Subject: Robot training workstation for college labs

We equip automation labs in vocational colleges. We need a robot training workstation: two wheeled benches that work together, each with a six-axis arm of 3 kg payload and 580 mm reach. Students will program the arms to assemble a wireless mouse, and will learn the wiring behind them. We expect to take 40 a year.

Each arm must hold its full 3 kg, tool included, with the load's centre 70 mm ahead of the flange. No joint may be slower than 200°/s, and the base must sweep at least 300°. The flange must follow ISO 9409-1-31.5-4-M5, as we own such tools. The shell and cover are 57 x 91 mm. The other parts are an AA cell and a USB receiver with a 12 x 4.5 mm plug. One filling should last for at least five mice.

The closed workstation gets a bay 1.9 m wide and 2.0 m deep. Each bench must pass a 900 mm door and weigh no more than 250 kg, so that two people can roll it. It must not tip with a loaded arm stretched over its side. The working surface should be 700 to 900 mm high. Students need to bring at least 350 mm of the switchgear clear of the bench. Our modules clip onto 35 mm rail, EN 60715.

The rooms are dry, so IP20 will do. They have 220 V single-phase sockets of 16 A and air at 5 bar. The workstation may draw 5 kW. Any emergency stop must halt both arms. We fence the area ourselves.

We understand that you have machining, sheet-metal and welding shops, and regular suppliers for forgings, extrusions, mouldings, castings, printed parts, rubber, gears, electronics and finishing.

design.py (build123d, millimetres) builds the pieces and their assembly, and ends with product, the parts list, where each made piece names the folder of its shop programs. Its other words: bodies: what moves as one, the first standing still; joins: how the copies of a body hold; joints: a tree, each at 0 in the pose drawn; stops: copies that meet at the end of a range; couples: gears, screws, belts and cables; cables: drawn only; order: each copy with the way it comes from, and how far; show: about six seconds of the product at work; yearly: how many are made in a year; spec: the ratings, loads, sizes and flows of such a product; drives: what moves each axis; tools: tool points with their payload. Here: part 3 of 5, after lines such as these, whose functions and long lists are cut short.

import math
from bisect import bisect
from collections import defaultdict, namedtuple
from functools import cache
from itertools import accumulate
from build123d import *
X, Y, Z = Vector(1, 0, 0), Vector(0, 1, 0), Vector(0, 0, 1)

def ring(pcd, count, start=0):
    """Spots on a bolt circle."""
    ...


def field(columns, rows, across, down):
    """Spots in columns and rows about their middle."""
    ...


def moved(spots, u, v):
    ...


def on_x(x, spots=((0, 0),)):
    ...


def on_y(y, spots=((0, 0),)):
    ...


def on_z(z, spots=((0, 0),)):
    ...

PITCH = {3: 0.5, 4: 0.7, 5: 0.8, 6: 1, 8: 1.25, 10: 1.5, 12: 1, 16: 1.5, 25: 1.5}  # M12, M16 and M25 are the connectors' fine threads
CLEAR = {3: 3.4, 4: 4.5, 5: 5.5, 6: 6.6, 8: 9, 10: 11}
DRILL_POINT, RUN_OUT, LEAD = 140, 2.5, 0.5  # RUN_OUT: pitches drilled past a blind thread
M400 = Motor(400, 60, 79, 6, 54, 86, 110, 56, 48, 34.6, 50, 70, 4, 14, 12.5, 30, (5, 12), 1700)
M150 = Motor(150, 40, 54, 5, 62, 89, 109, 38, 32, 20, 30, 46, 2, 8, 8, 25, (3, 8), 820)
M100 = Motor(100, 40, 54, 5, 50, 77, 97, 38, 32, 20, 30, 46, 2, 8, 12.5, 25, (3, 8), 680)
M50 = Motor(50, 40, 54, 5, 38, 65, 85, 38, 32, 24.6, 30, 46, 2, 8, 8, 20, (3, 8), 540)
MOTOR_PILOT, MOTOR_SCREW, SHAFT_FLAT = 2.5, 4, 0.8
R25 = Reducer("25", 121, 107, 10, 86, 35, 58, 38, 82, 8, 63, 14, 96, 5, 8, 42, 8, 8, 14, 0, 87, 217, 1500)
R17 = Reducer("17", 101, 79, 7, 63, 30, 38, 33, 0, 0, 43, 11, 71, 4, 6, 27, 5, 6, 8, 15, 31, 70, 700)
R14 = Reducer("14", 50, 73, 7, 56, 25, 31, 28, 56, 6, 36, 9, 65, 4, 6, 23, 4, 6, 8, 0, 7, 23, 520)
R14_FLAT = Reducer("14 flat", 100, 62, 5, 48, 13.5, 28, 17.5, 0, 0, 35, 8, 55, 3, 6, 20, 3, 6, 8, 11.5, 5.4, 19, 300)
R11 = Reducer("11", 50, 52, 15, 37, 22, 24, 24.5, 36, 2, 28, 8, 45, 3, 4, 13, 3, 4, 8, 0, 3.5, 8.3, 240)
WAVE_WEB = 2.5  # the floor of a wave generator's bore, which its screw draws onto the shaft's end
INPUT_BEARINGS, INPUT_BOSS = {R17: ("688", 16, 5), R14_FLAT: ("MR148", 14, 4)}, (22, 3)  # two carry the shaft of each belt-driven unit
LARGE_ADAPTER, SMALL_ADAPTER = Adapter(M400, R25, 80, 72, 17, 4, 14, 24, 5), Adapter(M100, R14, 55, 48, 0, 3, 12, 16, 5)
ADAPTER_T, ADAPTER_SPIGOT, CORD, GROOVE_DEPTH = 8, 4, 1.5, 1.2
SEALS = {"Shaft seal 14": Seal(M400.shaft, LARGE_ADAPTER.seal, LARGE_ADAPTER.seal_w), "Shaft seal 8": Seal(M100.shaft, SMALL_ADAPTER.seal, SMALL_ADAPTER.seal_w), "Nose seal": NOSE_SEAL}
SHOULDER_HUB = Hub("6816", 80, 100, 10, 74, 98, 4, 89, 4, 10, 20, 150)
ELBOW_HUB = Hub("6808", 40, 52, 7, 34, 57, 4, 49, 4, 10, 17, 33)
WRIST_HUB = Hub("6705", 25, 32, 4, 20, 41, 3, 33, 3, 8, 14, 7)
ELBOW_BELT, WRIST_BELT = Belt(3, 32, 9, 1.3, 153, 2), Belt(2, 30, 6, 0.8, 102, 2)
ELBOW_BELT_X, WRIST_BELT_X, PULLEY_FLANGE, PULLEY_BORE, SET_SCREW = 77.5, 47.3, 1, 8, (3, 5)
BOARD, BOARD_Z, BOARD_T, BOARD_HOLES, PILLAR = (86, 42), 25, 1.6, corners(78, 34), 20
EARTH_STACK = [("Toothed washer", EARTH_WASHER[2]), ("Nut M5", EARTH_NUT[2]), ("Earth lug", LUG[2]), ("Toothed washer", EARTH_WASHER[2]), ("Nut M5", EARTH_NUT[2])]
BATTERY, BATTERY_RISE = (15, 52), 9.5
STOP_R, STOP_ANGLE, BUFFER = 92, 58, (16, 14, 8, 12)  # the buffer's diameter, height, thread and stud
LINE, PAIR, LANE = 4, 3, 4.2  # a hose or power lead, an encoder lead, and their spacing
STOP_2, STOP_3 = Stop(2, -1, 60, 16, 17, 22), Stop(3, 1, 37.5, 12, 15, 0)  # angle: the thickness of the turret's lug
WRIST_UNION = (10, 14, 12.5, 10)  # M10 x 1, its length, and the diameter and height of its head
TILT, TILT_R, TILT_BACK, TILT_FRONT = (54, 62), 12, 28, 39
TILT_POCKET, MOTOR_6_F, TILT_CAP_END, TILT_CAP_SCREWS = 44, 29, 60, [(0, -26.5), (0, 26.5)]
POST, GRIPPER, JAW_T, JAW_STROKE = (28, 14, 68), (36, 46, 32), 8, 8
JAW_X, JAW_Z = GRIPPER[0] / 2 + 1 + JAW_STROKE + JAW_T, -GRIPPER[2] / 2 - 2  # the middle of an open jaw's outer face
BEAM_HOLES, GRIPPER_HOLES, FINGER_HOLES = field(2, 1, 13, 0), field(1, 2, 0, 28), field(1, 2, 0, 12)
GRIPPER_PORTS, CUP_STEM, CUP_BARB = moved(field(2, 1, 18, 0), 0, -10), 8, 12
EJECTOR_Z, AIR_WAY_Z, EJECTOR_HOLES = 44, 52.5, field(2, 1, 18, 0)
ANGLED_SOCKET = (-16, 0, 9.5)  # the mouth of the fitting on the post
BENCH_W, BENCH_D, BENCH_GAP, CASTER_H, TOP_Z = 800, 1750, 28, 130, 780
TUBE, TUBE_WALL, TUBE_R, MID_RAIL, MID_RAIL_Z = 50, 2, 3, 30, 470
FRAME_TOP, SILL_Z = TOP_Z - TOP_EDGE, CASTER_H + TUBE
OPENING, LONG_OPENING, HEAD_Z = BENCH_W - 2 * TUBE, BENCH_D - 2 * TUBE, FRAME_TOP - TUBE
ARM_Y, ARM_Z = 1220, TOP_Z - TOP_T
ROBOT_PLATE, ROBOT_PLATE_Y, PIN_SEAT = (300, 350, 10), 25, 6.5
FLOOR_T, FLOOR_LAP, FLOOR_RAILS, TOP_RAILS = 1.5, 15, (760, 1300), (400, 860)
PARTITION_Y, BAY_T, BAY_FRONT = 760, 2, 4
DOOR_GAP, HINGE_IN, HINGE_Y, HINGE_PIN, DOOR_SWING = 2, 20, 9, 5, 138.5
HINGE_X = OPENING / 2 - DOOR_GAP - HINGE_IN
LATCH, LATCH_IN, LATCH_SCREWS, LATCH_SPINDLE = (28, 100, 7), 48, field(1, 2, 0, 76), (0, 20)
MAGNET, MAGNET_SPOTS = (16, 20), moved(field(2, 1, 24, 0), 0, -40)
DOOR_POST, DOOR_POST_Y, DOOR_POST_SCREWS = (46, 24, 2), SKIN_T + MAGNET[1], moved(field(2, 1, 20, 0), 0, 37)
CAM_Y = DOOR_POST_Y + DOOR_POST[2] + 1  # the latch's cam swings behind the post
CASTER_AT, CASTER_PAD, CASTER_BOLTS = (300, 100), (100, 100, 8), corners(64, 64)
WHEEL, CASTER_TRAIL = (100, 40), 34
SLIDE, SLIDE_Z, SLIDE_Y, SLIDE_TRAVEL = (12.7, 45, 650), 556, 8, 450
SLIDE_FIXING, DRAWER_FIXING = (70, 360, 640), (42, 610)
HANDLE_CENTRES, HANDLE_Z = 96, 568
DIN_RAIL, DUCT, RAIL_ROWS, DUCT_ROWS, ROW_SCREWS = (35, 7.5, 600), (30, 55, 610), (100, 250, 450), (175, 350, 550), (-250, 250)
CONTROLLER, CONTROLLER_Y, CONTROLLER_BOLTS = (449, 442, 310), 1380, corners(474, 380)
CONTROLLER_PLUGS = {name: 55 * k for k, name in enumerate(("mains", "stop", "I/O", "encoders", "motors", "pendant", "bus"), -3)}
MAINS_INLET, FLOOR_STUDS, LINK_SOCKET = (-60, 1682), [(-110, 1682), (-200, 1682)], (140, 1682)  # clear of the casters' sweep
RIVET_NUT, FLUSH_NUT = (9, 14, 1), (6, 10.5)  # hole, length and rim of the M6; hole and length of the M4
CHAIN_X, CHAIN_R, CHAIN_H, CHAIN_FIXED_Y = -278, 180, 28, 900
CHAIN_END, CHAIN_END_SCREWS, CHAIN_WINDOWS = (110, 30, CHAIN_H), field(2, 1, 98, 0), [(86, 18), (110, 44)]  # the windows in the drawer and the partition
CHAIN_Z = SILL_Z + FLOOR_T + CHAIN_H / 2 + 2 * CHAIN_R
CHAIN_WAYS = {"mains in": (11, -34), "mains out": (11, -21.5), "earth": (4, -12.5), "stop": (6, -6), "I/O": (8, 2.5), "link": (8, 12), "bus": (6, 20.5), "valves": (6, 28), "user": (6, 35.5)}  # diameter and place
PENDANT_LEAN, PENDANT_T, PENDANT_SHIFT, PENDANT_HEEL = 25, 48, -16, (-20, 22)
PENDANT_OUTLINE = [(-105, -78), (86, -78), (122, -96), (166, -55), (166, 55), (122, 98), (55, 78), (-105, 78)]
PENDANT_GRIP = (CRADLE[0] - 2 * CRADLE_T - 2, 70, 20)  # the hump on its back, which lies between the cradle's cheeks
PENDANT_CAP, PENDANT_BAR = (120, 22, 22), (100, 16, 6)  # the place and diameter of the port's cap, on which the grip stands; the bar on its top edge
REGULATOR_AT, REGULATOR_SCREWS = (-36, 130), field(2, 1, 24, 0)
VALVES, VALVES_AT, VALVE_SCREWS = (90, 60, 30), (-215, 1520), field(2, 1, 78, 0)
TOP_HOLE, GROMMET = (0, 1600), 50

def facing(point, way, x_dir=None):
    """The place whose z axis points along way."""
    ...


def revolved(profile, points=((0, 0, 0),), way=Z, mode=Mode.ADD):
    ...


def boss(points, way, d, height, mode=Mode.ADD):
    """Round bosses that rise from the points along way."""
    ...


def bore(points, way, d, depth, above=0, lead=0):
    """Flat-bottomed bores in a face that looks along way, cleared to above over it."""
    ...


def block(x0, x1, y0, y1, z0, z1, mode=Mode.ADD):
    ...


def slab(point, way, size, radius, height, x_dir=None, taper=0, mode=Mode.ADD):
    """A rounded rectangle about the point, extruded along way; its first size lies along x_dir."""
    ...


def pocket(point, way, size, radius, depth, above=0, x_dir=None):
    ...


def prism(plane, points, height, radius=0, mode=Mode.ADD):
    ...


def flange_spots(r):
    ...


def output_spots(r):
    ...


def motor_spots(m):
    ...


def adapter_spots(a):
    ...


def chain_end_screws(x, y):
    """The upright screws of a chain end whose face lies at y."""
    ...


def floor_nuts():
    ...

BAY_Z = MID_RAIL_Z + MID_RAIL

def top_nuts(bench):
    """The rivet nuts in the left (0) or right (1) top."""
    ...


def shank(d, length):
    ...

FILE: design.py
@cache
def make_damper(stop):
    with BuildPart() as damper:
        boss(on_z(0), Z, stop.groove, stop.depth - 1)
    return damper.part


@cache
def make_dowel(d, length):
    with BuildPart() as pin:
        revolved([(0, 0), (d / 2 - 0.4, 0), (d / 2, 0.8), (d / 2, length - 0.8), (d / 2 - 0.4, length), (0, length)])
    return pin.part


@cache
def make_o_ring(bore_d):
    with BuildPart() as cord:
        Torus((bore_d + CORD) / 2, CORD / 2)
    return cord.part


@cache
def make_buffer(d, height, thread, length):
    with BuildPart() as buffer:
        revolved(shank(thread, length) + [(d / 2, 0), (d / 2, height - 1), (d / 2 - 1, height), (0, height)])
    return buffer.part


@cache
def make_bearing_ring(h, outer):
    middle, seat, w = (h.d + h.outer) / 4 - 0.05 * (not outer), (h.outer if outer else h.d) / 2, h.width
    with BuildPart() as race:
        revolved([(seat, 0), (middle, 0), (middle, 0.3 * w), (middle + 0.2 * w, 0.5 * w), (middle, 0.7 * w), (middle, w), (seat, w)])
    return race.part


@cache
def make_pillar():
    with BuildPart() as pillar:
        with BuildSketch():
            RegularPolygon(5.5 / 2, 6, major_radius=False)
            Circle(1.5, mode=Mode.SUBTRACT)
        extrude(amount=PILLAR)
    return pillar.part


# ---------------------------------------------------------------- servo motors; z = 0 is the mounting face
def flat_on(d, z0, z1, mode):
    """The flat that takes the torque: cut from a shaft, or left in a bore."""
    block(d / 2 - SHAFT_FLAT, d / 2 + 0.2, -d / 2, d / 2, z0, z1, mode)


@cache
def make_stator(m):
    journal, drum = m.shaft / 2 + 0.03, m.frame / 4 + 0.4
    with BuildPart() as stator:
        Box(m.frame, m.frame, m.stator, align=(Align.CENTER, Align.CENTER, Align.MAX))
        boss(on_z(0), -Z, m.corner, m.stator, Mode.INTERSECT)
        boss(on_z(0), Z, m.pilot - 0.02, MOTOR_PILOT)
        bore(on_z(-m.flange, ring(m.pcd + 3, 4, 45)), Z, 11.5, m.stator)
        bore(on_z(0, motor_spots(m)), Z, CLEAR[MOTOR_SCREW], m.flange)
        revolved([(0, 3), (journal, 3), (journal, -8), (drum, -8), (drum, 6 - m.stator), (journal, 6 - m.stator), (journal, -m.stator), (0, -m.stator)], mode=Mode.SUBTRACT)
    return stator.part


@cache
def make_rotor(m):
    """Shaft, magnet drum, brake disc and code disc."""
    r, drum, disc = m.shaft / 2, m.frame / 4, m.round / 2 - 5
    steps = [(r, m.reach - LEAD), (r, -8.2), (drum, -8.2), (drum, 6.2 - m.stator), (r, 6.2 - m.stator), (r, -m.stator - 4), (disc, -m.stator - 4), (disc, -m.stator - 7), (r, -m.stator - 7)]
    with BuildPart() as rotor:
        revolved([(0, m.reach), (r - LEAD, m.reach), *steps, (r, -m.brake - 6), (m.cap / 2 - 5, -m.brake - 6), (m.cap / 2 - 5, -m.brake - 7), (0, -m.brake - 7)])
        flat_on(m.shaft, m.flat, m.reach, Mode.SUBTRACT)
        bore(on_z(m.reach), Z, *m.end)
    return rotor.part


@cache
def make_brake(m):
    r, hole = m.round / 2, m.shaft / 2 + 0.5
    with BuildPart() as brake:
        revolved([(r - 4, -m.stator), (r, -m.stator), (r, -m.brake), (hole, -m.brake), (hole, -m.stator - 7.3), (r - 4, -m.stator - 7.3)])
    return brake.part


@cache
def make_encoder(m):
    """Its cap carries the outlet for the motor's two leads, on the +y side."""
    r = m.cap / 2
    with BuildPart() as encoder:
        revolved([(r - 2, -m.brake), (r, -m.brake), (r, 2 - m.length), (r - 2, -m.length), (0, -m.length), (0, -m.brake - 9), (r - 2, -m.brake - 9)])
        block(-6, 6, r - 2, m.outlet, 3 - m.length, -m.brake - 4)
    return encoder.part


# ---------------------------------------------------------------- strain-wave reducers
def cup_mouth(r):
    return 3.5 if r.shaft else ADAPTER_SPIGOT + 0.5 - r.rear_z if r.rear_z > 2 else 1


def adapter_of(r):
    return next((a for a in (LARGE_ADAPTER, SMALL_ADAPTER) if a.reducer == r), None)


@cache
def make_circular_spline(r):
    """The reducer's case, with the outer ring of its crossed-roller bearing."""
    body, lip, cup = r.body / 2 - 0.01, r.out / 2 + 0.04, r.cup / 2 + 0.1
    if r.shaft:
        (_, outer, width), (d, rise) = INPUT_BEARINGS[r], INPUT_BOSS
        back = [(outer / 2 - 1, 3), (outer / 2 - 1, width - rise), (outer / 2, width - rise), (outer / 2, -rise), (d / 2, -rise), (d / 2, 0)]
    else:
        back = [(cup, -r.rear_z), (r.rear / 2 - LEAD, -r.rear_z), (r.rear / 2 - 0.01, LEAD - r.rear_z), (r.rear / 2 - 0.01, 0)]
    with BuildPart() as case:
        revolved([*back, (r.flange / 2, 0), (r.flange / 2, r.thick), (body, r.thick), (body, r.body_z - LEAD), (body - LEAD, r.body_z), (lip, r.body_z), (lip, r.body_z - 2), (cup, r.body_z - 2), (cup, 3)])
        bore(on_z(r.thick, flange_spots(r)), Z, CLEAR[r.screw], r.thick)
        if a := adapter_of(r):
            bore(on_z(-r.rear_z, adapter_spots(a)), -Z, a.screw, 9)
    return case.part


@cache
def make_flexspline(r):
    """The flexible cup, with the output flange and the bearing's inner ring."""
    out, cup, floor = r.out / 2 - 0.01, r.cup / 2, r.out_z - r.hub
    with BuildPart() as flex:
        revolved([(0, r.out_z), (out - 0.3, r.out_z), (out, r.out_z - 0.3), (out, r.body_z - 2.05), (cup, r.body_z - 2.05), (cup, cup_mouth(r)), (cup - 1, cup_mouth(r)), (cup - 1, floor), (0, floor)])
        bore(on_z(r.out_z, output_spots(r)), Z, r.out_screw, r.hub - 0.8)
        if r.shaft:
            bore(on_z(floor), -Z, *INPUT_BEARINGS[r][1:])
    return flex.part


def shaft_end(r):
    """Where the shaft of the motor behind a reducer ends."""
    a = adapter_of(r)
    return a.motor.reach - ADAPTER_T - r.rear_z if a else M50.reach + MOTOR_6_F - TILT_FRONT


@cache
def make_wave_generator(r):
    """It has a shaft of its own between two bearings, or a hub with a flat that is screwed onto the motor's."""
    low = cup_mouth(r) + 0.5
    high = min(low + r.hub, r.out_z - r.hub - 0.8)
    with BuildPart() as wave:
        with BuildSketch(Plane.XY.offset(low)):
            Ellipse(r.cup / 2 - 1.05, r.cup / 2 - 1.6)
        extrude(amount=high - low)
        if r.shaft:
            boss(on_z(-r.shaft), Z, r.bore, r.shaft + r.out_z - r.hub + INPUT_BEARINGS[r][2] - 0.3)
            flat_on(r.bore, -r.shaft, -INPUT_BOSS[1] - 0.5, Mode.SUBTRACT)
        else:
            end, screw = shaft_end(r), (a.motor if (a := adapter_of(r)) else M50).end[0]
            boss(on_z(low), Z, r.bore + 8, end + WAVE_WEB - low)
            bore(on_z(low), -Z, r.bore + 0.02, end - low, lead=LEAD)
            bore(on_z(end + WAVE_WEB), Z, CLEAR[screw], WAVE_WEB)
            flat_on(r.bore, low + LEAD, end, Mode.ADD)
    return wave.part


def pulley_radius(b):
    return b.pitch * b.teeth / (2 * math.pi) - b.pitch / 8


def set_screw_spot(b, radius):
    """The set screw lies between two teeth, and bears on the shaft's flat."""
    return Vector(radius, 0, b.width - 2.2)


@cache
def make_pulley(b, flanged=True):
    """z = 0 is the belt's inner edge. The motor's pulley guides the belt, which slides sideways onto the plain one."""
    r, f, wide = pulley_radius(b), PULLEY_FLANGE * flanged, b.width + 0.2
    low, high = -0.1 - f - b.hub * flanged, wide - 0.1 + f
    with BuildPart() as pulley:
        with BuildSketch(Plane.XY.offset(-0.1)):
            Circle(r)
            with PolarLocations(r - 0.1 * b.pitch, b.teeth):
                Circle(0.29 * b.pitch, mode=Mode.SUBTRACT)
        extrude(amount=wide)
        if flanged:
            boss(on_z(-0.1), -Z, 2 * r + 3.5, f)
            boss(on_z(wide - 0.1), Z, 2 * r + 3.5, f)
            boss(on_z(-0.1 - f), -Z, 15, b.hub)
        bore(on_z(high), Z, PULLEY_BORE + 0.02, high - low)
        flat_on(PULLEY_BORE, low, high, Mode.ADD)
        bore([set_screw_spot(b, r)], X, SET_SCREW[0], r)
    return pulley.part


@cache
def make_belt(b):
    with BuildPart() as belt:
        with BuildSketch():
            with Locations((b.centres / 2, 0)):
                SlotCenterToCenter(b.centres, 2 * (pulley_radius(b) + b.back))
                SlotCenterToCenter(b.centres, 2 * pulley_radius(b), mode=Mode.SUBTRACT)
        extrude(amount=b.width)
    return belt.part


# ---------------------------------------------------------------- connectors and air parts; z = 0 is the face that they screw into
@cache
def make_fitting(thread, length, d, height):
    """A push-in fitting."""
    with BuildPart() as fitting:
        revolved([(1.3, -length), (thread / 2, -length), (thread / 2, 0), (d / 2, 0), (d / 2, 0.6 * height), (0.4 * d, 0.6 * height), (0.4 * d, height), (2.1, height), (2.1, 1), (1.3, 1)])
    return fitting.part


@cache
def make_angled_fitting():
    """A push-in fitting whose socket swivels on its M5 stem."""
    x, _, z = ANGLED_SOCKET
    with BuildPart() as fitting:
        revolved([(0, -4), (2.5, -4), (2.5, 0), (5, 0), (5, 14), (0, 14)])
        boss([ANGLED_SOCKET], X, 8.5, -x)
        bore(on_z(-4), -Z, 2.6, z + 5.5)
        bore([ANGLED_SOCKET], -X, 2.6, -x)
        bore([ANGLED_SOCKET], -X, LINE + 0.2, 11)
    return fitting.part


@cache
def make_union(thread, length, d, height):
    """A bulkhead union with a push-in socket for 4 mm tube in each end."""
    socket, stop = LINE / 2 + 0.1, (height - length) / 2
    inner = [(1.3, stop - 1), (socket, stop - 1), (socket, -length), (0.4 * thread, -length), (0.4 * thread, 2 - length), (thread / 2, 2 - length), (thread / 2, 0)]
    with BuildPart() as union:
        revolved([*inner, (d / 2, 0), (d / 2, 0.6 * height), (0.4 * d, 0.6 * height), (0.4 * d, height), (socket, height), (socket, stop + 1), (1.3, stop + 1)])
    return union.part


@cache
def make_connector(thread, length, height):
    """A keyed round socket with its mated plug."""
    r = thread / 2
    with BuildPart() as socket:
        revolved([(0, -length), (r, -length), (r, 0), (r + 2.5, 0), (r + 2.5, 3), (r, 3), (r, 0.2 * height), (r + 2, 0.2 * height), (r + 2, 0.55 * height), (r - 1, 0.6 * height), (r - 2, 0.9 * height), (r - 4, height), (0, height)])
    return socket.part


@cache
def make_plug_boot():
    with BuildPart() as boot:
        revolved([(0, 0), (9, 0), (9, 38), (6, 48), (0, 48)])
    return boot.part

@cache
def make_angled_hood():
    with BuildPart() as hood:
        boss(on_z(0), Z, 18, 10)
        boss(on_y(14, [(0, 13)]), -Y, 20, 62)
    return hood.part


@cache
def make_cap_plug(d, wall):
    with BuildPart() as plug:
        revolved([(0, 1), (d / 2 + 1.5, 1), (d / 2 + 1.5, 0), (d / 2, 0), (d / 2, -wall), (d / 2 + 0.5, -wall), (d / 2 - 0.6, -wall - 2), (d / 2 - 1.5, -wall - 2), (d / 2 - 1.5, -0.5), (0, -0.5)])
    return plug.part


@cache
def make_battery():
    with BuildPart() as pack:
        boss(on_x(-BATTERY[1] / 2, [(0, BATTERY_RISE)]), X, *BATTERY)
    return pack.part


@cache
def make_battery_clip():
    with BuildPart() as clip:
        block(-10, 10, -BATTERY[0] / 2 - 1.2, BATTERY[0] / 2 + 1.2, 0, BATTERY_RISE + 2.6)
        boss(on_x(-10, [(0, BATTERY_RISE)]), X, BATTERY[0], 20, Mode.SUBTRACT)
    return clip.part


@cache
def make_chain_end():
    """A split block that grips each cable in a hole of its own; it is screwed on by its face, y = 0, or by its underside."""
    w, l, h = CHAIN_END
    with BuildPart() as end:
        block(-w / 2, w / 2, 0, l, -h / 2, h / 2)
        for d, x in CHAIN_WAYS.values():
            bore(on_y(l, [(x, 0)]), Y, d, l)
        bore(on_y(0, CHAIN_END_SCREWS), -Y, 4, 9)
        bore(on_z(h / 2, chain_end_screws(0, 0)), Z, 8, h - 5)
        bore(on_z(h / 2, chain_end_screws(0, 0)), Z, CLEAR[4], h)
    return end.part


@cache
def make_grommet(d, t):
    r = d / 2
    with BuildPart() as grommet:
        revolved([(r - 4, 2), (r + 3, 2), (r + 3, 0), (r, 0), (r, -t), (r + 0.7, -t), (r - 0.5, -t - 3), (r - 4, -t - 3)])
    return grommet.part


# ---------------------------------------------------------------- gripper and suction parts
@cache
def make_gripper():
    """Parallel gripper; z = 0 is its top, and its pistons run along x."""
    w, l, h = GRIPPER
    with BuildPart() as body:
        slab((0, 0, 0), -Z, (w, l), 3, h)
        for side in (1, -1):
            bore(on_x(side * w / 2, [(side * 11, JAW_Z)]), X * side, 8.06, w)
            bore(on_x(side * (w / 2 - 12), [(side * 11, JAW_Z)]), X * side, 12.06, JAW_STROKE + 6)
        bore(on_z(0, GRIPPER_HOLES), Z, 4, 9)
        bore(on_y(l / 2, GRIPPER_PORTS), Y, 5, 5.5)
        bore(on_z(-h), -Z, 5, 6.5)
    return body.part


def jaw_holes():
    return on_x(JAW_X, moved(FINGER_HOLES + [(v, u) for u, v in FINGER_HOLES], 0, JAW_Z))


@cache
def make_jaw():
    """The +x jaw with its rod and piston, drawn open."""
    w, l, h = GRIPPER
    x = JAW_X - JAW_T
    with BuildPart() as jaw:
        block(x, x + JAW_T, -l / 2 + 2, l / 2 - 2, -h, -3)
        boss(on_x(x, [(11, JAW_Z)]), -X, 8, w - 4)
        boss(on_x(w / 2 - 12, [(11, JAW_Z)]), -X, 12, 6)
        bore(jaw_holes(), X, 4, JAW_T)
    return jaw.part


@cache
def make_cup(d, height):
    """A bellows on a blind M5 stud; its hose comes in at the barb, from +y."""
    r, fold = d / 2, (height - CUP_STEM) / 4
    bellows = [(0.6 * r, CUP_STEM), (r, CUP_STEM + 1.5 * fold), (0.7 * r, height - 1.3 * fold), (r, height), (r - 0.8, height), (1, CUP_STEM + fold)]
    with BuildPart() as cup:
        revolved([(0, -5), (2.5, -5), (2.5, 0), (5, 0), (5, CUP_STEM), *bellows, (1, 2), (0, 2)])
        boss(on_y(4, [(0, CUP_STEM / 2)]), Y, 3, CUP_BARB - 4)
        bore(on_y(CUP_BARB, [(0, CUP_STEM / 2)]), Y, 1.8, CUP_BARB)
    return cup.part


@cache
def make_ejector():
    """z = 0 is its mounting face; the silencer points along +z."""
    with BuildPart() as ejector:
        slab((0, 0, 0), Z, (28, 28), 6, 22)
        revolved([(0, 22), (12, 22), (12, 52), (9, 56), (0, 56)])
        bore(on_z(0, EJECTOR_HOLES), -Z, 4, 9)
    return ejector.part


@cache
def make_ejector_block():
    with BuildPart() as ejector:
        slab((0, 0, 0), Z, (26, 32), 3, 40)
        bore(on_z(0, BEAM_HOLES), -Z, 4, 9)
    return ejector.part


# ---------------------------------------------------------------- cabinet hardware
@cache
def make_caster_plate():
    with BuildPart() as plate:
        slab((0, 0, 0), -Z, (86, 86), 8, 4)
        revolved([(0, -4), (30, -4), (30, -9), (8, -9), (8, -20), (14, -20), (14, -23), (0, -23)])
        bore(on_z(0, CASTER_BOLTS), Z, CLEAR[8], 4)
    return plate.part


AXLE_Z = WHEEL[0] / 2 - CASTER_H


@cache
def make_caster_fork():
    """It trails toward +x, with the brake's pedal over the wheel."""
    inside, t = WHEEL[1] / 2 + 4, 3.5
    side = [(-26, -16), (26, -16), (26, -22), (CASTER_TRAIL + 18, -36), (CASTER_TRAIL + 16, AXLE_Z - 12), (CASTER_TRAIL - 10, AXLE_Z - 14)]
    pedal = [(26, -19), (35, -19), (35, -22), (78, -22), (111, -34), (110, -37), (92, -31), (98, -76), (95, -77), (86, -29), (72, -25), (26, -25)]
    with BuildPart() as fork:
        revolved([(8.05, -9.05), (34, -9.05), (36, -14), (34, -19.95), (8.05, -19.95)])
        for y in (inside + t, -inside):
            prism(Plane.XZ.offset(-y), side, t, 2.5)
        prism(Plane.XZ.offset(-WHEEL[1] / 2), pedal, WHEEL[1])
        boss(on_y(-inside - t - 4, [(CASTER_TRAIL, AXLE_Z)]), Y, 12, 2 * (inside + t + 4))
        for way in (Y, -Y):
            boss(on_y(way.Y * (WHEEL[1] / 2 + 0.3), [(CASTER_TRAIL, AXLE_Z)]), way, 18, 4)
    return fork.part


@cache
def make_wheel_centre():
    r, w = WHEEL[0] / 2 - 10, WHEEL[1] / 2
    with BuildPart() as centre:
        revolved([(6.04, -w), (16, -w), (18, 4 - w), (r - 5, 4 - w), (r - 3, -w), (r, -w), (r, w), (r - 3, w), (r - 5, w - 4), (18, w - 4), (16, w), (6.04, w)])
    return centre.part


@cache
def make_tyre():
    with BuildPart() as tyre:
        Cylinder(WHEEL[0] / 2, WHEEL[1])
        fillet(tyre.edges().filter_by(GeomType.CIRCLE), 6)
        Cylinder(WHEEL[0] / 2 - 10, WHEEL[1], mode=Mode.SUBTRACT)
    return tyre.part


@cache
def make_slide_channel():
    """The fixed member of a 45 mm ball slide; x = 0 lies on the bay's wall."""
    w, h, length = SLIDE
    with BuildPart() as channel:
        block(0, w - 2, SLIDE_Y, SLIDE_Y + length, -h / 2, h / 2)
        block(1.2, w - 3.2, SLIDE_Y, SLIDE_Y + length - 3, 1.5 - h / 2, h / 2 - 1.5, Mode.SUBTRACT)
        block(1.2, w, SLIDE_Y, SLIDE_Y + length - 3, -14, 14, Mode.SUBTRACT)
        block(1.2, 4.4, SLIDE_Y + length - 13 - SLIDE_TRAVEL - 6, SLIDE_Y + length - 13 - SLIDE_TRAVEL, 8, 14)
        bore(on_x(1.2, [(y, 0) for y in SLIDE_FIXING]), X, CLEAR[4], 1.2)
    return channel.part


@cache
def make_slide_runner():
    w, h, length = SLIDE
    end = SLIDE_Y + length - 3
    with BuildPart() as runner:
        block(4.6, w - 3.25, SLIDE_Y, end, 1.55 - h / 2, h / 2 - 1.55)
        block(4.6, w, SLIDE_Y, end, -13, 13)
        block(1.25, 4.6, end - 10, end, 8, 13)
        for z in (1.55 - h / 2, h / 2 - 5.55):
            block(1.25, 4.6, SLIDE_Y, end, z, z + 4)
        bore(on_x(w, [(y, 0) for y in SLIDE_FIXING]), X, 9, w - 4.6)
        bore(on_x(w, [(y, 0) for y in DRAWER_FIXING]), X, 4, w - 4.6)
    return runner.part


@cache
def make_handle():
    c = HANDLE_CENTRES / 2
    with BuildPart() as handle:
        with BuildLine() as bow:
            Line((-c, 0, 0), (-c, 0, 9))
            Spline((-c, 0, 9), (16 - c, 0, 22), (0, 0, 27), (c - 16, 0, 22), (c, 0, 9), tangents=(Z, -Z))
            Line((c, 0, 9), (c, 0, 0))
        with BuildSketch():
            with Locations((-c, 0)):
                Circle(4.5)
        sweep(path=bow.wire())
        bore(on_z(0, field(2, 1, HANDLE_CENTRES, 0)), -Z, 4, 8)
    return handle.part


@cache
def make_latch_body():
    """z = 0 lies on the door's face; its origin is the middle of the escutcheon."""
    with BuildPart() as latch:
        slab((0, 0, 0), Z, LATCH, 13, LATCH[2])
        fillet(latch.faces().sort_by(Axis.Z)[-1].edges(), 3)
        boss(on_z(0, [LATCH_SPINDLE]), -Z, 17.6, 16)
        bore(on_z(LATCH[2], [LATCH_SPINDLE]), Z, 10.06, 30)
        bore(on_z(0, LATCH_SCREWS), -Z, 4, 5.5)
    return latch.part


@cache
def make_latch_handle():
    """Its origin lies on the spindle."""
    with BuildPart() as handle:
        slab((0, -21, LATCH[2] + 0.05), Z, (16, 64), 7.5, 5)
        fillet(handle.faces().sort_by(Axis.Z)[-1].edges(), 2)
        boss(on_z(LATCH[2] + 0.05), -Z, 10, LATCH[2] + 16.1)
        boss(on_z(-16.05), -Z, 14, CAM_Y - 16.05)
        block(-3, 3, -3, 3, -CAM_Y, -CAM_Y - 2.8)
        bore(on_z(-CAM_Y - 2.8), -Z, 4, 8)
    return handle.part


@cache
def make_latch_cam():
    with BuildPart() as cam:
        slab((-15, 0, -CAM_Y), -Z, (50, 18), 8, 3)
        block(-3.03, 3.03, -3.03, 3.03, -CAM_Y, -CAM_Y - 3, Mode.SUBTRACT)
    return cam.part


@cache
def make_magnet():
    with BuildPart() as pot:
        boss(on_z(0), Z, *MAGNET)
        bore(on_z(0), -Z, 4, 8)
    return pot.part


# ---------------------------------------------------------------- switchgear; z = 0 is the panel's face
@cache
def make_din_rail():
    """EN 60715 top-hat rail, 35 x 7.5."""
    w, h, length = DIN_RAIL
    half = [(13.5, 0), (13.5, h - 1), (w / 2, h - 1), (w / 2, h), (12.5, h), (12.5, 1)]
    with BuildPart() as rail:
        prism(Plane.YZ.offset(-length / 2), half + [(-u, v) for u, v in half[::-1]], length)
        bore(on_z(1, [(x, 0) for x in ROW_SCREWS]), Z, 5.2, 1)
    return rail.part


@cache
def make_duct():
    w, h, length = DUCT
    with BuildPart() as duct:
        block(-length / 2, length / 2, -w / 2, w / 2, 0, h)
        block(-length / 2, length / 2, 1.5 - w / 2, w / 2 - 1.5, 1.5, h, Mode.SUBTRACT)
        with Locations(*on_z(h, field(int(length / 14), 1, 14, 0))):
            Box(6, w, 2 * (h - 12), mode=Mode.SUBTRACT)
        bore(on_z(1.5, [(x, 0) for x in ROW_SCREWS]), Z, 5.2, 1.5)
    return duct.part


def rail_foot(width):
    """The clip that grips a 35 mm rail."""
    w, h, _ = DIN_RAIL
    for side in (1, -1):
        block(-width / 2, width / 2, side * w / 2, side * (w / 2 + 3), h - 4, h)


@cache
def make_device(width, depth, height, shoulder, poles):
    """A rail device with a row of screw terminals on each shoulder."""
    z = DIN_RAIL[1]
    with BuildPart() as device:
        block(-width / 2, width / 2, -depth / 2, depth / 2, z, z + height - shoulder)
        block(-width / 2, width / 2, 11 - depth / 2, depth / 2 - 11, z, z + height)
        rail_foot(width)
        bore(on_z(z + height - shoulder, field(poles, 2, (width - 2) / poles, depth - 11)), Z, 3.6, 4)
    return device.part


BUTTON_UNIT, BUTTON_SPOTS, STOP_BOX = (220, 76, 84), field(7, 1, 30, 0), (100, 72, 68)


@cache
def make_rail_box(size):
    with BuildPart() as box:
        slab((0, 0, DIN_RAIL[1]), Z, size, 5, size[2])
        fillet(box.faces().sort_by(Axis.Z)[-1].edges(), 3)
        rail_foot(size[0] - 20)
    return box.part


@cache
def make_button(d, stem, height):
    with BuildPart() as button:
        boss(on_z(stem), Z, d, height)
        fillet(button.faces().sort_by(Axis.Z)[-1].edges(), height / 2)
        boss(on_z(0), Z, 22, stem)
    return button.part


@cache
def make_controller():
    w, l, h = CONTROLLER
    with BuildPart() as case:
        slab((0, 0, 0), Z, (w, l), 6, h)
        slab((0, 0, 0), Z, (w + 50, l - 30), 6, 2)
        bore(on_z(2, CONTROLLER_BOLTS), Z, 5, 2)
        boss(on_y(l / 2, [(x, 210) for x in CONTROLLER_PLUGS.values()]), Y, 30, 22)
        with Locations(*on_y(l / 2, moved(field(1, 6, 0, 18), 0, 90))):
            Box(340, 6, 8, mode=Mode.SUBTRACT)
    return case.part


@cache
def make_mains_inlet():
    with BuildPart() as inlet:
        revolved([(0, -14), (10, -14), (10, 0), (14, 0), (14, 4), (12, 4), (12, 22), (9.5, 22), (9.5, 6), (0, 6)])
    return inlet.part


# ---------------------------------------------------------------- pendant; z = 0 is its back, and the origin lies behind the screen
JOYSTICK, KEYPAD = (131, 0), [(76, -70), (112, -80), (122, -52), (96, -30), (95, 30), (118, 52), (112, 84), (76, 80)]
PENDANT_STOP = (120, 91, 22)
KEYS = [(86, y) for y in (-29, -10, 9, 28)] + moved(ring(28, 4), 98, -60) + moved(ring(25, 4, 20), 97, 61)


@cache
def make_pendant():
    with BuildPart() as case:
        prism(Plane.XY, PENDANT_OUTLINE, PENDANT_T, 28)
        fillet(case.faces().sort_by(Axis.Z)[-1].edges(), 9)
        fillet(case.faces().sort_by(Axis.Z)[0].edges(), 6)
        pocket((0, 0, PENDANT_T), Z, (138, 104), 2, 3)
        prism(Plane.XY.offset(PENDANT_T - 1), KEYPAD, 1, 6, Mode.SUBTRACT)
        revolved([(0, -18), (22, -18), (34, 0), (0, 0)], on_z(PENDANT_T, [JOYSTICK]), mode=Mode.SUBTRACT)
        ribs = [(12 - 0.25 * (z - 12) - inset, z + step) for z in range(12, 32, 5) for inset, step in ((0, 0), (0.7, 3), (2, 3), (2, 5))]
        revolved([(0, 0), (13, 0), *ribs, (0, 32)], [(-104, -15, 22)], -X)
        slab((-PENDANT_SHIFT, -20, 0), -Z, PENDANT_GRIP, 10, PENDANT_GRIP[2])
        slab((-15, PENDANT_OUTLINE[-1][1], PENDANT_T / 2 + 4), Y, PENDANT_BAR, 5, PENDANT_BAR[2])
        x, z, d = PENDANT_CAP
        lean = math.radians(PENDANT_LEAN)
        foot = PENDANT_OUTLINE[0][1] - (PENDANT_HEEL[1] + (z - d / 2) * math.sin(lean)) / math.cos(lean)
        boss(on_y(foot, [(x, z)]), Y, d, 25)
        bore([PENDANT_STOP], Y, 34, 0, above=10)
    return case.part


@cache
def make_screen():
    with BuildPart() as screen:
        slab((0, 0, PENDANT_T - 3), Z, (138, 104), 2, 1.5)
    return screen.part


@cache
def make_keypad():
    with BuildPart() as pad:
        prism(Plane.XY.offset(PENDANT_T - 1), KEYPAD, 1, 6)
        boss(on_z(PENDANT_T, KEYS), Z, 15, 1.2)
    return pad.part


@cache
def make_joystick():
    with BuildPart() as stick:
        revolved([(0, 0), (21, 0), (18, 10), (11, 16), (11, 26), (15, 34), (14, 42), (0, 44)])
    return stick.part


# ---------------------------------------------------------------- air units
REGULATOR_SEATS = {"Regulator knob": (Vector(0, -21, 22), Z, 25), "Gauge": (Vector(0, -42, 0), -Y, 10), "Bowl": (Vector(0, -21, -22), -Z, 25)}


@cache
def make_regulator():
    """z = 0 is the middle of its body, y = 0 its mounting face."""
    with BuildPart() as body:
        slab((0, -21, -22), Z, (44, 42), 5, 44)
        revolved([(0, -44), (6, -44), (6, -40), (4.5, -40), (4.5, -38), (8, -38), (8, -28), (10, -28), (10, 22), (8, 22), (8, 30), (0, 30)], [(0, -21, 0)], X)
        bore(on_y(0, REGULATOR_SCREWS), Y, 4, 9)
        for at, way, d in REGULATOR_SEATS.values():
            bore([at], way, d, 7)
    return body.part


@cache
def make_regulator_knob():
    with BuildPart() as knob:
        revolved([(0, 16), (12.5, 16), (12.5, 22), (17, 22), (17, 28), (16, 30), (14, 42), (11, 42), (11, 44), (13.5, 44), (13, 64), (11, 66), (0, 66)], [(0, -21, 0)])
    return knob.part


@cache
def make_gauge():
    with BuildPart() as gauge:
        revolved([(0, -6), (5, -6), (5, 0), (7, 0), (7, 4), (14, 5), (14, 17), (12, 17), (12, 15), (0, 15)], [(0, -42, 0)], -Y)
    return gauge.part


@cache
def make_bowl():
    with BuildPart() as bowl:
        revolved([(0, -16), (12.5, -16), (12.5, -22), (17, -22), (16, -66), (10, -78), (4, -80), (4, -94), (0, -94)], [(0, -21, 0)])
    return bowl.part


@cache
def make_valve_block():
    w, l, h = VALVES
    with BuildPart() as valves:
        block(-w / 2, w / 2, -l / 2, l / 2, 0, 12)
        with Locations(*on_z(12, field(3, 1, 21, 0))):
            Box(18, l + 30, h - 12, align=(Align.CENTER, Align.CENTER, Align.MIN))
        bore(on_z(12, VALVE_SCREWS), Z, CLEAR[4], 12)
    return valves.part


# ---------------------------------------------------------------- the mouse's parts
MOUSE = (57, 91, 20)


@cache
def make_mouse_cover():
    w, l, r = MOUSE
    with BuildPart() as cover:
        for z, size, y in ((0, (w - 1, l - 1), 0), (6, (w, l), 0), (20, (52, 78), 4), (30, (38, 52), 9), (34, (20, 26), 10)):
            with BuildSketch(Plane((0, y, z))):
                RectangleRounded(*size, 0.44 * size[0])
        loft()
        pocket((0, -20, 34), Z, (7, 20), 3, 16)  # the wheel's slot, and the seam between the buttons
        block(-0.5, 0.5, -l / 2, -20, 12, 34, Mode.SUBTRACT)
    return cover.part


@cache
def make_mouse_shell():
    with BuildPart() as shell:
        slab((0, 0, 0), Z, MOUSE, MOUSE[2] + 4, 16)
        pocket((0, 0, 16), Z, (MOUSE[0] - 4, MOUSE[1] - 4), MOUSE[2] + 2, 13)
        block(-9, 9, -20, 34, 3, 19)
        bore(on_y(32.5, [(0, 14)]), Y, 14.6, 51)  # for an AA cell, IEC 60086
        block(-7.3, 7.3, -18.5, 32.5, 14, 19, Mode.SUBTRACT)
    return shell.part


@cache
def make_cell():
    with BuildPart() as cell:
        revolved([(0, 0), (7.15, 0), (7.15, 49.1), (2.55, 49.1), (2.55, 50.3), (0, 50.3)])
    return cell.part


@cache
def make_receiver():
    with BuildPart() as receiver:
        block(-6, 6, -2.25, 2.25, 0, 12)
        slab((0, 0, 12), Z, (14.5, 6.5), 2, 7)
    return receiver.part


# ================================================================ where every copy stands, and the order in which it is fitted
places, pieces, bodies = defaultdict(list), {}, defaultdict(list, frame=[])
joins, joints, stops, couples, drives, tools, cables, flows, order = [], [], [], [], [], [], [], [], []
ORANGE, GREY = "#e2581c paint", "#8d9bb0 paint"


def made(material, finish, *names):
    for name in names:
        pieces[name] = {"folder": name.lower().replace(" ", "_"), "material": material, "finish": finish}


def bought(name, what, finish, material, grams, threads=(), **more):
    pieces[name] = {"bought": what, "finish": finish, "material": material, "grams": grams, **more} | ({"threads": list(threads)} if threads else {})
    return name


def threads(points, way, d, length, male=False, pitch=None):
    """Threads that start at the points and run against way."""
    return [{"male": male, "d": d, "pitch": pitch or PITCH.get(d, 1.5), "from": list(p), "to": list(p - way * length)} for p in points]


def point(frame, p=(0, 0, 0)):
    return [round(v, 3) for v in (frame * Pos(Vector(p))).position]


def heading(frame, way):
    return [round(v, 4) for v in (frame * Pos(Vector(way))).position - frame.position]


def place(piece, at, body="frame"):
    places[piece].append(at)
    bodies[body].append(copy := f"{piece}-{len(places[piece])}")
    return copy


def put(steps, copies, way=None, travel=60):
    steps.append({"put": copies} | ({"from": list(way), "travel": travel} if steps or steps is order and way else {}))
    return copies


def go_on(steps, *moves, travel=None):
    """Leads the last step's way on by further straight moves."""
    step = steps[-1]
    first, length = Vector(step.pop("from")), step.pop("travel")
    step["path"] = [list(move) for move in (first * (travel or length), *map(Vector, moves))]


def fit(steps, piece, at, body, way, travel=60, join=None, to=()):
    """Places one copy, notes its way in, and joins it to the copies named."""
    copy = place(piece, at, body)
    put(steps, [copy], way, travel) if steps else steps.append({"put": [copy]})
    joins.extend([copy, other, join] for other in to)
    return copy


def fit_group(steps, name, inner, way, travel):
    order.append({"group": name, "steps": inner})
    put(steps, ["@" + name], way, travel)


SCREW_KINDS = {"Screw": "ISO4762 M", "Button screw": "ISO7380 M", "Tapping screw": "TAPPING "}


def screw_in(steps, d, length, frame, points, way, body, kind="Screw"):
    """The screws of drives, links, tools and casters are set in medium threadlocker."""
    name = f"{kind} {'M' * (kind != 'Tapping screw')}{d}x{length}"
    pieces[name] = {"bought": f"{SCREW_KINDS[kind]}{d}x{length}", "finish": "blackened steel" if kind == "Screw" else "zinc steel"}
    return put(steps, [place(name, frame * facing(p, way), body) for p in points], heading(frame, way), length + 8)


def pin_in(steps, d, length, frame, points, way, body, into):
    """Dowels, m6 in reamed blind holes, that stand half out of the points' face."""
    pieces[name := f"Dowel {d}x{length}"] = {"bought": f"ISO2338 {d}x{length}"}
    pins = put(steps, [place(name, frame * facing(p - way * (length / 2), way), body) for p in points], heading(frame, way), length + 5)
    joins.extend([pin, into, "press"] for pin in pins)


def flush_nuts(frame, points, way, sheet, *moves):
    """M4 rivet nuts, which give thin sheet and tube a full thread."""
    nuts = put(order, [place("Flush nut", frame * facing(p, way)) for p in points], heading(frame, way), 20)
    joins.extend([nut, sheet, "crimp"] for nut in nuts)
    if moves:
        go_on(order, *moves)


def earth_stud(steps, at, wall, way_out, body="frame"):
    """A stud through a wall whose inner face is z = 0: a toothed washer bites through the coat under its own nut, and a second nut holds one lug."""
    screw_in(steps, 5, 20, at, on_z(-wall), -Z, body)
    for (piece, _), z in zip(EARTH_STACK, accumulate((height for _, height in EARTH_STACK), initial=0)):
        fit(steps, piece, at * Pos(0, 0, z), body, heading(at, Z), 20)
        go_on(steps, way_out)


def hinge(name, on, moves, frame, at, axis, **more):
    joints.append({"name": name, "type": "hinge", "on": on, "moves": moves, "at": point(frame, at), "axis": heading(frame, axis), **more})
    return name


# ---------------------------------------------------------------- the pieces that are made
made("aluminium A356", ORANGE, "Base", "Turret", "Lower arm", "Arm support", "Elbow housing", "Forearm")
made("aluminium 6061-T6", ORANGE, "Swing plate", "Tilt body", "Wrist nose")
made("aluminium 5052-H32", ORANGE, "Connector plate")
made("aluminium 5052-H32", "aluminium", "Rating plate")
made("PC-ABS", ORANGE, "Arm cover")
made("PA12", ORANGE, "Elbow cover", "Forearm cover", "Tilt cap")
made("PA12", "white plastic", "Deck comb", "Root comb")
made("aluminium 6061-T6", "aluminium", "Large adapter", "Small adapter", "Shoulder hub", "Elbow hub", "Wrist hub", "Tool disc", "Long beam", "Short beam", "Ejector post", "Long finger", "Short finger")
made("steel C45", "blackened steel", "Tool flange")
made("mild steel S235", "zinc steel", "Elbow motor plate", "Wrist motor plate", "Clamp ring")
made("FR4", "green", "Encoder board")
made("mild steel S235", GREY, "Post", "Side rail", "Cross rail", "Sill", "Head rail", "Mid rail", "Caster pad", "Robot plate")
made("steel DC01", GREY, "Floor", "Partition", "Drawer bay", "Left top", "Right top", "Side panel", "Front door", "Front latch door", "Rear door", "Rear latch door", "Front door post", "Rear door post", "Drawer", "Left drawer front", "Right drawer front")
made("galvanised steel DX51D", "zinc steel", "Electrical panel")
made("acetal (POM)", "#dfe6ee plastic", "Product tray", "Cover tray", "Shell tray", "Cell tray", "Receiver tray")
made("steel DC01", "#1b1d20 paint", "Cradle")
made("steel DC01", "#d5dae0 paint", "Pedestal", "Pedestal side", "Pedestal lid")
made("mild steel S235", "#d5dae0 paint", "Regulator bracket")

# ---------------------------------------------------------------- the pieces that are bought
for m in (M400, M150, M100, M50):
    what = f"AC servo motor {m.watts} W 200 V, {m.frame} mm frame, up to 6000 rpm, with 24 V holding brake and absolute encoder"
    for part, finish, material, share in (("Stator", "black paint", "steel", 0.52), ("Rotor", "steel", "steel", 0.2), ("Brake", "blackened steel", "steel", 0.22), ("Encoder", "#a02020 plastic", "PBT-GF30", 0.06)):
        bought(f"{part} {m.watts} W", what, finish, material, round(share * m.grams), threads(on_z(m.reach), Z, *m.end) * (part == "Rotor"))
for r in (R25, R17, R14, R14_FLAT, R11):
    what, a = f"strain wave reducer size {r.size}, {r.ratio}:1, with crossed-roller output bearing" + " and an input shaft in two sealed ball bearings" * bool(r.shaft), adapter_of(r)
    bought(f"Circular spline {r.size}", what, "blackened steel" if r == R11 else "steel", "steel", round(0.68 * r.grams), threads(on_z(-r.rear_z, adapter_spots(a)), -Z, a.screw, 9) if a else ())
    bought(f"Flexspline {r.size}", what, "steel", "steel", round(0.18 * r.grams), threads(on_z(r.out_z, output_spots(r)), Z, r.out_screw, r.hub - 0.8))
    bought(f"Wave generator {r.size}", what, "brass", "steel", round(0.14 * r.grams))
    if r.shaft:
        bought(f"Input bearing {INPUT_BEARINGS[r][0]}", what, "steel", "steel", 3)
for h in (SHOULDER_HUB, ELBOW_HUB, WRIST_HUB):
    for part in ("Inner", "Outer"):
        bought(f"{part} ring {h.bearing}", f"sealed ball bearing {h.bearing}-2RS, {h.d} x {h.outer} x {h.width}", "steel", "steel", h.grams / 2)
for b, grams in ((ELBOW_BELT, 20), (WRIST_BELT, 7)):
    tapping = threads([set_screw_spot(b, pulley_radius(b))], X, SET_SCREW[0], pulley_radius(b) - PULLEY_BORE / 2 + SHAFT_FLAT)
    bought(f"Pulley {b.teeth}T", f"timing pulley, {b.teeth} teeth of {b.pitch} mm, for a {b.width} mm belt, 8 mm D-bore", "aluminium", "aluminium", grams, tapping)
    bought(f"Plain pulley {b.teeth}T", f"timing pulley without flanges, {b.teeth} teeth of {b.pitch} mm, for a {b.width} mm belt, 8 mm D-bore", "aluminium", "aluminium", round(0.7 * grams), tapping)
    bought(f"Belt {b.pitch}M", f"timing belt, {b.pitch} mm pitch, {2 * b.centres + b.pitch * b.teeth} x {b.width}", "black rubber", "rubber", grams / 2)
for name, s in SEALS.items():
    bought(name, f"radial shaft seal {s.shaft} x {s.outer} x {s.width}, NBR", "black rubber", "rubber NBR", round((s.outer ** 2 - s.shaft ** 2) * s.width / 700, 1))
for d in (R25.cup - 2.2, R14.cup - 2.2, R11.rear - 2 * CORD):
    bought(f"O-ring {d:g}", f"O-ring {d:g} x {CORD}, NBR", "black rubber", "rubber NBR", 0.4)
bought("Buffer", "steel stop pin in a urethane sleeve, 16 x 14 with M8 stud", ORANGE.replace("paint", "plastic"), "steel", 18, threads(on_z(0), Z, *BUFFER[2:], True))
for name, stop, grams in (("Shoulder damper", STOP_2, 4), ("Elbow damper", STOP_3, 2)):
    bought(name, f"urethane damper {stop.groove} x {stop.depth - 1}, 95 Shore A", ORANGE.replace("paint", "rubber"), "polyurethane", grams)
bought("Cap plug", "cap plug 33 mm", "black plastic", "LDPE", 2)
bought("Cable bush", "snap-in cable bush for a 20 mm hole", "white plastic", "PA6", 2)
bought("Base tie", "cable tie 4 mm on a screw mount M3, round the harness of axes 1 and 2", "black plastic", "PA6", 1)
bought("Arm tie", "cable tie 4 mm on a screw mount M3, round the harness of axis 3", "black plastic", "PA6", 1)
bought("Motor strap", "cable tie 4 x 250, heat-stabilised", "black plastic", "PA6", 1)
bought("Tool strap", "cable tie 4 x 200", "black plastic", "PA6", 1)
bought("Wrist plugs", "keyed in-line plugs, 6 poles 250 V 3 A and 5 poles screened, in a screw-down holder", "white plastic", "PA6", 5)
bought("Pillar", "hexagon pillar M3 x 20, tapped through", "brass", "brass", 3, threads(on_z(PILLAR), Z, 3, PILLAR))
bought("Battery", "lithium battery pack 3.6 V 2.4 Ah, primary, fused, with lead and plug", "blue plastic", "PVC", 20)
bought("Battery clip", "adhesive-backed snap clip for a 15 mm cell", "white plastic", "PA6", 2)
LOCK_NUTS = {12: (16, 4), 16: (21, 5), 20: (27, 5), 25: (31, 5)}  # across and height
for d, (across, height) in LOCK_NUTS.items():
    bought(f"Lock nut M{d}", f"lock nut M{d} x {PITCH.get(d, 1.5):g}", "nickel", "brass", round((across ** 2 - d ** 2) * height / 150), threads(on_z(height), Z, d, height))
bought("Power connector", "round connector M25, 28 poles, 250 V 10 A, keyed", "black plastic", "PA6", 70, threads(on_z(0), Z, 25, 10, True))
bought("Signal connector", "round connector M16, 12 poles, keyed", "black plastic", "PA6", 25, threads(on_z(0), Z, 16, 10, True))
bought("Encoder connector", "round connector M16, 19 poles, screened, keyed", "nickel", "brass", 40, threads(on_z(0), Z, 16, 10, True))
bought("Plug boot", "round connector M16, 12 poles, keyed", "#d8d4cc plastic", "PVC", 8)
bought("Wrist socket", "angled round connector M16, 12 poles, keyed", "black plastic", "PA6", 15, threads(on_z(0), Z, 16, 10, True))
bought("Angled hood", "angled round connector M16, 12 poles, keyed", "black plastic", "PA6", 20)
bought("Air union", "push-in bulkhead union 4 mm, M12 x 1", "nickel", "brass", 12, threads(on_z(0), Z, 12, 10, True))
bought("Wrist union", "push-in bulkhead union 4 mm, M10 x 1", "nickel", "brass", 8, threads(on_z(0), Z, WRIST_UNION[0], WRIST_UNION[1] - 2, True, pitch=1))
bought("Air fitting", "push-in fitting 4 mm, M5", "nickel", "brass", 4, threads(on_z(0), Z, 5, 4, True))
bought("Angled fitting", "swivelling push-in elbow 4 mm, M5", "nickel", "brass", 6, threads(on_z(0), Z, 5, 4, True))
what = "parallel gripper, pneumatic cylinder of 12 mm bore, 16 mm stroke, 45 N at 5 bar, with reed switch"
bought("Gripper", what, "aluminium", "aluminium", 135, threads(on_z(0, GRIPPER_HOLES), Z, 4, 9) + threads(on_y(GRIPPER[1] / 2, GRIPPER_PORTS), Y, 5, 5.5) + threads(on_z(-GRIPPER[2]), -Z, 5, 6.5))
bought("Jaw", what, "aluminium", "aluminium", 36, threads(jaw_holes(), X, 4, JAW_T))
bought("Small cup", "bellows suction cup 10 mm with M5 stud and swivelling side barb", "black plastic", "NBR on brass", 5, threads(on_z(0), Z, 5, 5, True))
bought("Large cup", "bellows suction cup 20 mm with M5 stud and swivelling side barb", "black plastic", "NBR on brass", 8, threads(on_z(0), Z, 5, 5, True))
bought("Ejector", "vacuum ejector with silencer, 0.7 mm nozzle, and an O-ring round its inlet", "black plastic", "PBT-GF30", 40, threads(on_z(0, EJECTOR_HOLES), -Z, 4, 9))
bought("Ejector block", "vacuum ejector with vacuum switch 24 V, 0.7 mm nozzle", "aluminium", "aluminium", 70, threads(on_z(0, BEAM_HOLES), -Z, 4, 9))
pieces["Set screw"] = {"bought": "ISO4026 M3x5", "finish": "blackened steel"}
pieces["Washer M10"] = {"bought": "ISO7089 M10"}
what = "braked swivel caster, 100 mm polyurethane wheel, 250 kg"
bought("Caster plate", what, "zinc steel", "steel", 280)
bought("Caster fork", what, "zinc steel", "steel", 560)
bought("Wheel centre", what, "#8a9096 plastic", "PP", 160)
bought("Tyre", what, "#3c2a2e plastic", "polyurethane", 110)
what = "ball-bearing drawer slide 45 x 650 with hold-in detent, 45 kg a pair"
bought("Slide channel", what, "zinc steel", "steel", 420)
bought("Slide runner", what, "zinc steel", "steel", 380, threads(on_x(SLIDE[0], [(y, 0) for y in DRAWER_FIXING]), X, 4, 8))
bought("Handle", "bow handle, 96 mm centres", "chrome", "zinc", 50, threads(on_z(0, field(2, 1, HANDLE_CENTRES, 0)), -Z, 4, 8))
what = "swing-handle cabinet latch with detent"
bought("Latch body", what, "chrome", "zinc", 90, threads(on_z(0, LATCH_SCREWS), -Z, 4, 5.5))
bought("Latch handle", what, "chrome", "zinc", 45, threads(on_z(-CAM_Y - 2.8), -Z, 4, 8))
bought("Latch cam", "cam for a cabinet latch, 6 mm square", "zinc steel", "steel", 19)
bought("Magnet", "deep pot magnet 16 x 20 with M4 thread, 18 N", "zinc steel", "steel", 30, threads(on_z(0), -Z, 4, 8))
bought("Pivot pin", "cabinet pivot pin 5 x 10 with collar and M4 stud", "zinc steel", "steel", 3, threads(on_z(0), Z, 4, FLUSH_NUT[1], True))
bought("Pivot bolt", "cabinet pivot bolt M6 with pin end 5 x 49", "zinc steel", "steel", 12, threads(on_z(0), Z, 6, 12, True))
bought("Rivet nut", "blind rivet nut M6 for a 9 mm hole", "zinc steel", "steel", 4, threads(on_z(RIVET_NUT[2]), Z, 6, sum(RIVET_NUT[1:])))
bought("Flush nut", "blind rivet nut M4 with flush head, for a 6 mm hole", "zinc steel", "steel", 1, threads(on_z(0), Z, 4, FLUSH_NUT[1]))
bought("Earth lug", "ring terminal M5, angled", "brass", "brass", 1)
pieces["Nut M5"] = {"bought": "ISO4032 M5"}
bought("Toothed washer", "serrated lock washer DIN 6798 A 5.3", "zinc steel", "steel", 0.3)
bought("Thrust washer", "nylon washer 5.3 x 12 x 2", "white plastic", "PA6", 0.2)
bought("Spacer", "nylon spacer 4.5 x 10 x 12.5", "white plastic", "PA6", 1)
bought("Top grommet", "rubber grommet 50 mm for 2 mm sheet", "black rubber", "rubber", 8)
bought("Wire grommet", "rubber grommet 13 mm for 1.5 mm sheet", "black rubber", "rubber", 1)
bought("Mains inlet", "round mains inlet M20, two poles and earth, 250 V 16 A", "black plastic", "PA6", 16, threads(on_z(0), Z, 20, 14, True))
bought("Chain end", "end bracket with strain relief of an energy chain 80 x 21, R180, 1200 long", "black plastic", "PA6-GF30", 90, threads(on_y(0, CHAIN_END_SCREWS), -Y, 4, 9))
bought("DIN rail", "top-hat rail EN 60715 35 x 7.5 x 600", "zinc steel", "steel", 200)
bought("Duct", "slotted wiring duct 30 x 55 x 610", "#55565c plastic", "PVC", 130)
bought("Controller", "compact robot controller 220 V 3 kVA with six servo drivers, brake outputs, contactors and I/O, and the pendant's stop contacts led through to its stop plug", "#3a3d42 paint", "steel", 28500)
DEVICES = {  # width, depth, height, shoulder, poles
    "Terminal module": ((76, 60, 76, 22, 13), "three-tier terminal module with clip for 35 mm rail", "#4f9a72 plastic", 180),
    "Power supply": ((88, 90, 82, 16, 7), "power supply 220 V to 24 V 6 A with clip for 35 mm rail", "#b9bec4 plastic", 650),
    "Relay module": ((144, 80, 72, 24, 16), "relay module, 8 x 24 V, with clip for 35 mm rail", "#6c7c90 plastic", 320),
    "Safety relay": ((70, 60, 62, 20, 8), "safety relay 24 V, two channels, with clip for 35 mm rail", "#9aa8c4 plastic", 200),
    "Terminal strip": ((130, 50, 58, 14, 17), "terminal strip, 17 ways and earth, with clip for 35 mm rail", "#8d9460 plastic", 190),
    "Breaker": ((36, 80, 72, 24, 2), "leakage breaker 220 V 16 A 30 mA, two poles, with clip for 35 mm rail", "white plastic", 240),
    "Fuse holder": ((18, 80, 66, 22, 1), "fuse holder 250 V with a slow 2 A fuse and clip for 35 mm rail", "white plastic", 70),
    "Output fuses": ((18, 60, 52, 14, 2), "fuse terminals 24 V, with fuses of 4 A and 1 A and clip for 35 mm rail", "#77787c plastic", 40),
    "PLC": ((150, 90, 80, 18, 20), "PLC 24 V, 16 inputs and 16 outputs, with bus module and clip for 35 mm rail", "#4a4e55 plastic", 560)}
for name, (_, what, finish, grams) in DEVICES.items():
    bought(name, what, finish, "PA6 V0", grams)
what = "button unit 24 V with three lamps, two buttons, selector, emergency stop and clip for 35 mm rail"
bought("Button unit", what, "#b8b4a6 paint", "steel", 900)
bought("Lamp", what, "#3a9a50 plastic", "PC", 20)
bought("Button", what, "black plastic", "PC", 25)
bought("Unit stop", what, "red plastic", "PC", 40)
what = "emergency stop box, two break contacts, with clip for 35 mm rail"
bought("Stop box", what, "#e0a018 plastic", "ABS", 160)
bought("Stop button", what, "#b82030 plastic", "PC", 40)
what = "teach pendant 24 V with touch screen, joystick, enabling switch and emergency stop with two break contacts"
for name, finish, grams in (("Pendant", "#3b444f plastic", 720), ("Screen", "#8fabd8 plastic", 160), ("Keypad", "#7f9cc4 plastic", 10), ("Joystick", "black plastic", 60), ("Pendant stop", "#c02838 plastic", 30)):
    bought(name, what, finish, "PC-ABS", grams)
what = "filter-regulator G1/4, 0.5 to 8 bar, with gauge"
bought("Regulator", what, "#9aa0a8 paint", "aluminium", 160, threads(on_y(0, REGULATOR_SCREWS), Y, 4, 9) + [t for at, way, d in REGULATOR_SEATS.values() for t in threads([at], way, d, 7)])
for (name, (at, way, d)), finish, material, grams in zip(REGULATOR_SEATS.items(), ("black plastic", "black plastic", "#c4c4c8 plastic"), ("acetal", "ABS", "PC"), (22, 16, 30)):
    bought(name, what, finish, material, grams, threads([at], way, d, 6, True))
bought("Valve block", "manifold with three 5/2 solenoid valves, 24 V 2.5 W", "#77787c paint", "aluminium", 420)

for name, what, finish, material, grams in (("Mouse cover", "rear cover of a wireless mouse", "#23262e plastic", "ABS", 22), ("Mouse shell", "bottom shell of a wireless mouse", "#2c3036 plastic", "ABS", 30), ("Receiver", "USB receiver", "#3a3630 plastic", "ABS", 2)):
    bought(name, what, finish, material, grams, prop=True)
pieces["Cell"] = {"bought": "CELL AA", "finish": "#8c8672 paint", "prop": True}


# ---------------------------------------------------------------- benches
def rear_end(bench):
    return bench * facing((0, BENCH_D, 0), Z, -X)


def build_frame(side, bench):
    """The welded body, with its rivet nuts, sockets and controller; gives the robot plate."""
    x, low, high, back = (BENCH_W - TUBE) / 2, CASTER_H + TUBE / 2, FRAME_TOP - TUBE / 2, BENCH_D - TUBE / 2
    weld = lambda piece, at, way, to, travel=80: fit(order, piece, bench * at, "frame", way, travel, "weld", to)
    upright = lambda s, y: facing((s * x, y, (CASTER_H + FRAME_TOP) / 2), X if y > TUBE else -X, Z)
    sill = weld("Sill", Pos(0, TUBE / 2, low), -Y, [])
    posts = [weld("Post", upright(s, TUBE / 2), -Y, [sill]) for s in (-1, 1)]
    mid = weld("Mid rail", Pos(0, TUBE / 2, MID_RAIL_Z + MID_RAIL / 2), -Y, posts)
    weld("Cross rail", Pos(0, TUBE / 2, high), Z, posts)
    lower, upper = ([weld("Side rail", facing((s * x, BENCH_D / 2, z), Z, Y * s), Y, [post]) for s, post in zip((-1, 1), posts)] for z in (low, high))
    rear = [weld("Post", upright(s, back), Y, [a, b]) for s, a, b in zip((-1, 1), lower, upper)]
    rear_sill = weld("Sill", facing((0, back, low), Z, -X), Y, rear)
    head = weld("Head rail", facing((0, back, high), Z, -X), Y, rear)
    for y, end in ((CASTER_AT[1], sill), (BENCH_D - CASTER_AT[1], rear_sill)):
        for s, rail in zip((-1, 1), lower):
            weld("Caster pad", Pos(s * CASTER_AT[0], y, CASTER_H), -Z, [rail, end], 20)
    bearers = [weld("Cross rail", Pos(0, y, low), -Z, lower) for y in FLOOR_RAILS]
    floor = fit(order, "Floor", bench * Pos(0, 0, SILL_Z), "frame", X * side, BENCH_W + 20, "weld", lower)
    wall = weld("Partition", facing((0, PARTITION_Y, SILL_Z + FLOOR_T), Y, -X), Z, [floor, *upper], 620)
    bay = weld("Drawer bay", Pos(0, 0, BAY_Z), -Y, [*posts, mid, wall], PARTITION_Y + 20)
    reach = (ROBOT_PLATE[1] - TUBE) / 2
    carriers = [weld("Cross rail", Pos(0, ARM_Y + ROBOT_PLATE_Y + y, ARM_Z - ROBOT_PLATE[2] - TUBE / 2), Z, upper) for y in (-reach, reach)]
    joists = [weld("Cross rail", Pos(0, y, ARM_Z - TUBE / 2), Z, upper) for y in TOP_RAILS]
    plate = weld("Robot plate", Pos(0, ARM_Y, ARM_Z), Z, carriers)
    top = weld("Right top" if side > 0 else "Left top", facing((0, BENCH_D / 2, TOP_Z), -Z, -X), Z, joists + upper)
    for s, a, b in zip((-1, 1), lower, upper):
        weld("Side panel", facing((s * (BENCH_W / 2 - TUBE_R), BENCH_D / 2, (SILL_Z + HEAD_Z) / 2), -X * s, Y), X * s, [a, b], 10)
    pivots = field(2, 1, 2 * HINGE_X, 0)
    for end, below, above, z in ((bench, sill, mid, MID_RAIL_Z), (rear_end(bench), rear_sill, head, HEAD_Z)):
        nuts = put(order, [place("Rivet nut", end * facing(p, -Z)) for p in on_z(CASTER_H, moved(pivots, 0, HINGE_Y))], -Z, 30)
        joins.extend([nut, below, "crimp"] for nut in nuts)
        flush_nuts(end, on_z(SILL_Z, DOOR_POST_SCREWS), Z, below, heading(end, -Y * 100))
        flush_nuts(end, on_z(z, DOOR_POST_SCREWS + moved(pivots, 0, HINGE_Y)), -Z, above, heading(end, -Y * 100))
    for s in (-1, 1):
        flush_nuts(bench, on_x(s * (OPENING / 2 - BAY_T), [(y, SLIDE_Z) for y in SLIDE_FIXING]), -X * s, bay, -Y * PARTITION_Y)
    flush_nuts(bench, on_z(TOP_Z, top_nuts(side > 0)), Z, top)
    flush_nuts(bench, on_z(SILL_Z + FLOOR_T, floor_nuts()), Z, floor, Y * 620)
    fit(order, "Top grommet", bench * Pos(*TOP_HOLE, TOP_Z), "frame", Z, 20, "snap", [top])
    fixed_end = bench * Pos(CHAIN_X, CHAIN_FIXED_Y - CHAIN_END[1], CHAIN_Z - 2 * CHAIN_R)
    fit(order, "Chain end", fixed_end, "frame", Z, 30)
    go_on(order, Y * 900)
    screw_in(order, 4, 16, fixed_end, on_z(5 - CHAIN_H / 2, chain_end_screws(0, 0)), Z, "frame")
    go_on(order, Y * 900, travel=50)
    fit(order, "Controller", bench * Pos(0, CONTROLLER_Y, SILL_Z + FLOOR_T), "frame", Y, 620)
    for piece, spot, d in (("Mains inlet", MAINS_INLET, 20), ("Signal connector", LINK_SOCKET, 16)):
        fit(order, piece, bench * facing((*spot, SILL_Z), -Z), "frame", -Z, 70)
        fit(order, f"Lock nut M{d}", bench * Pos(*spot, SILL_Z + FLOOR_T), "frame", Z, 80)
        go_on(order, Y * 150)
    for stud in FLOOR_STUDS:
        earth_stud(order, bench * Pos(*stud, SILL_Z + FLOOR_T), FLOOR_T, Y * 150)
    screw_in(order, 4, 12, bench, on_z(SILL_Z + FLOOR_T + 2, moved(CONTROLLER_BOLTS, 0, CONTROLLER_Y)), Z, "frame", "Button screw")
    return plate
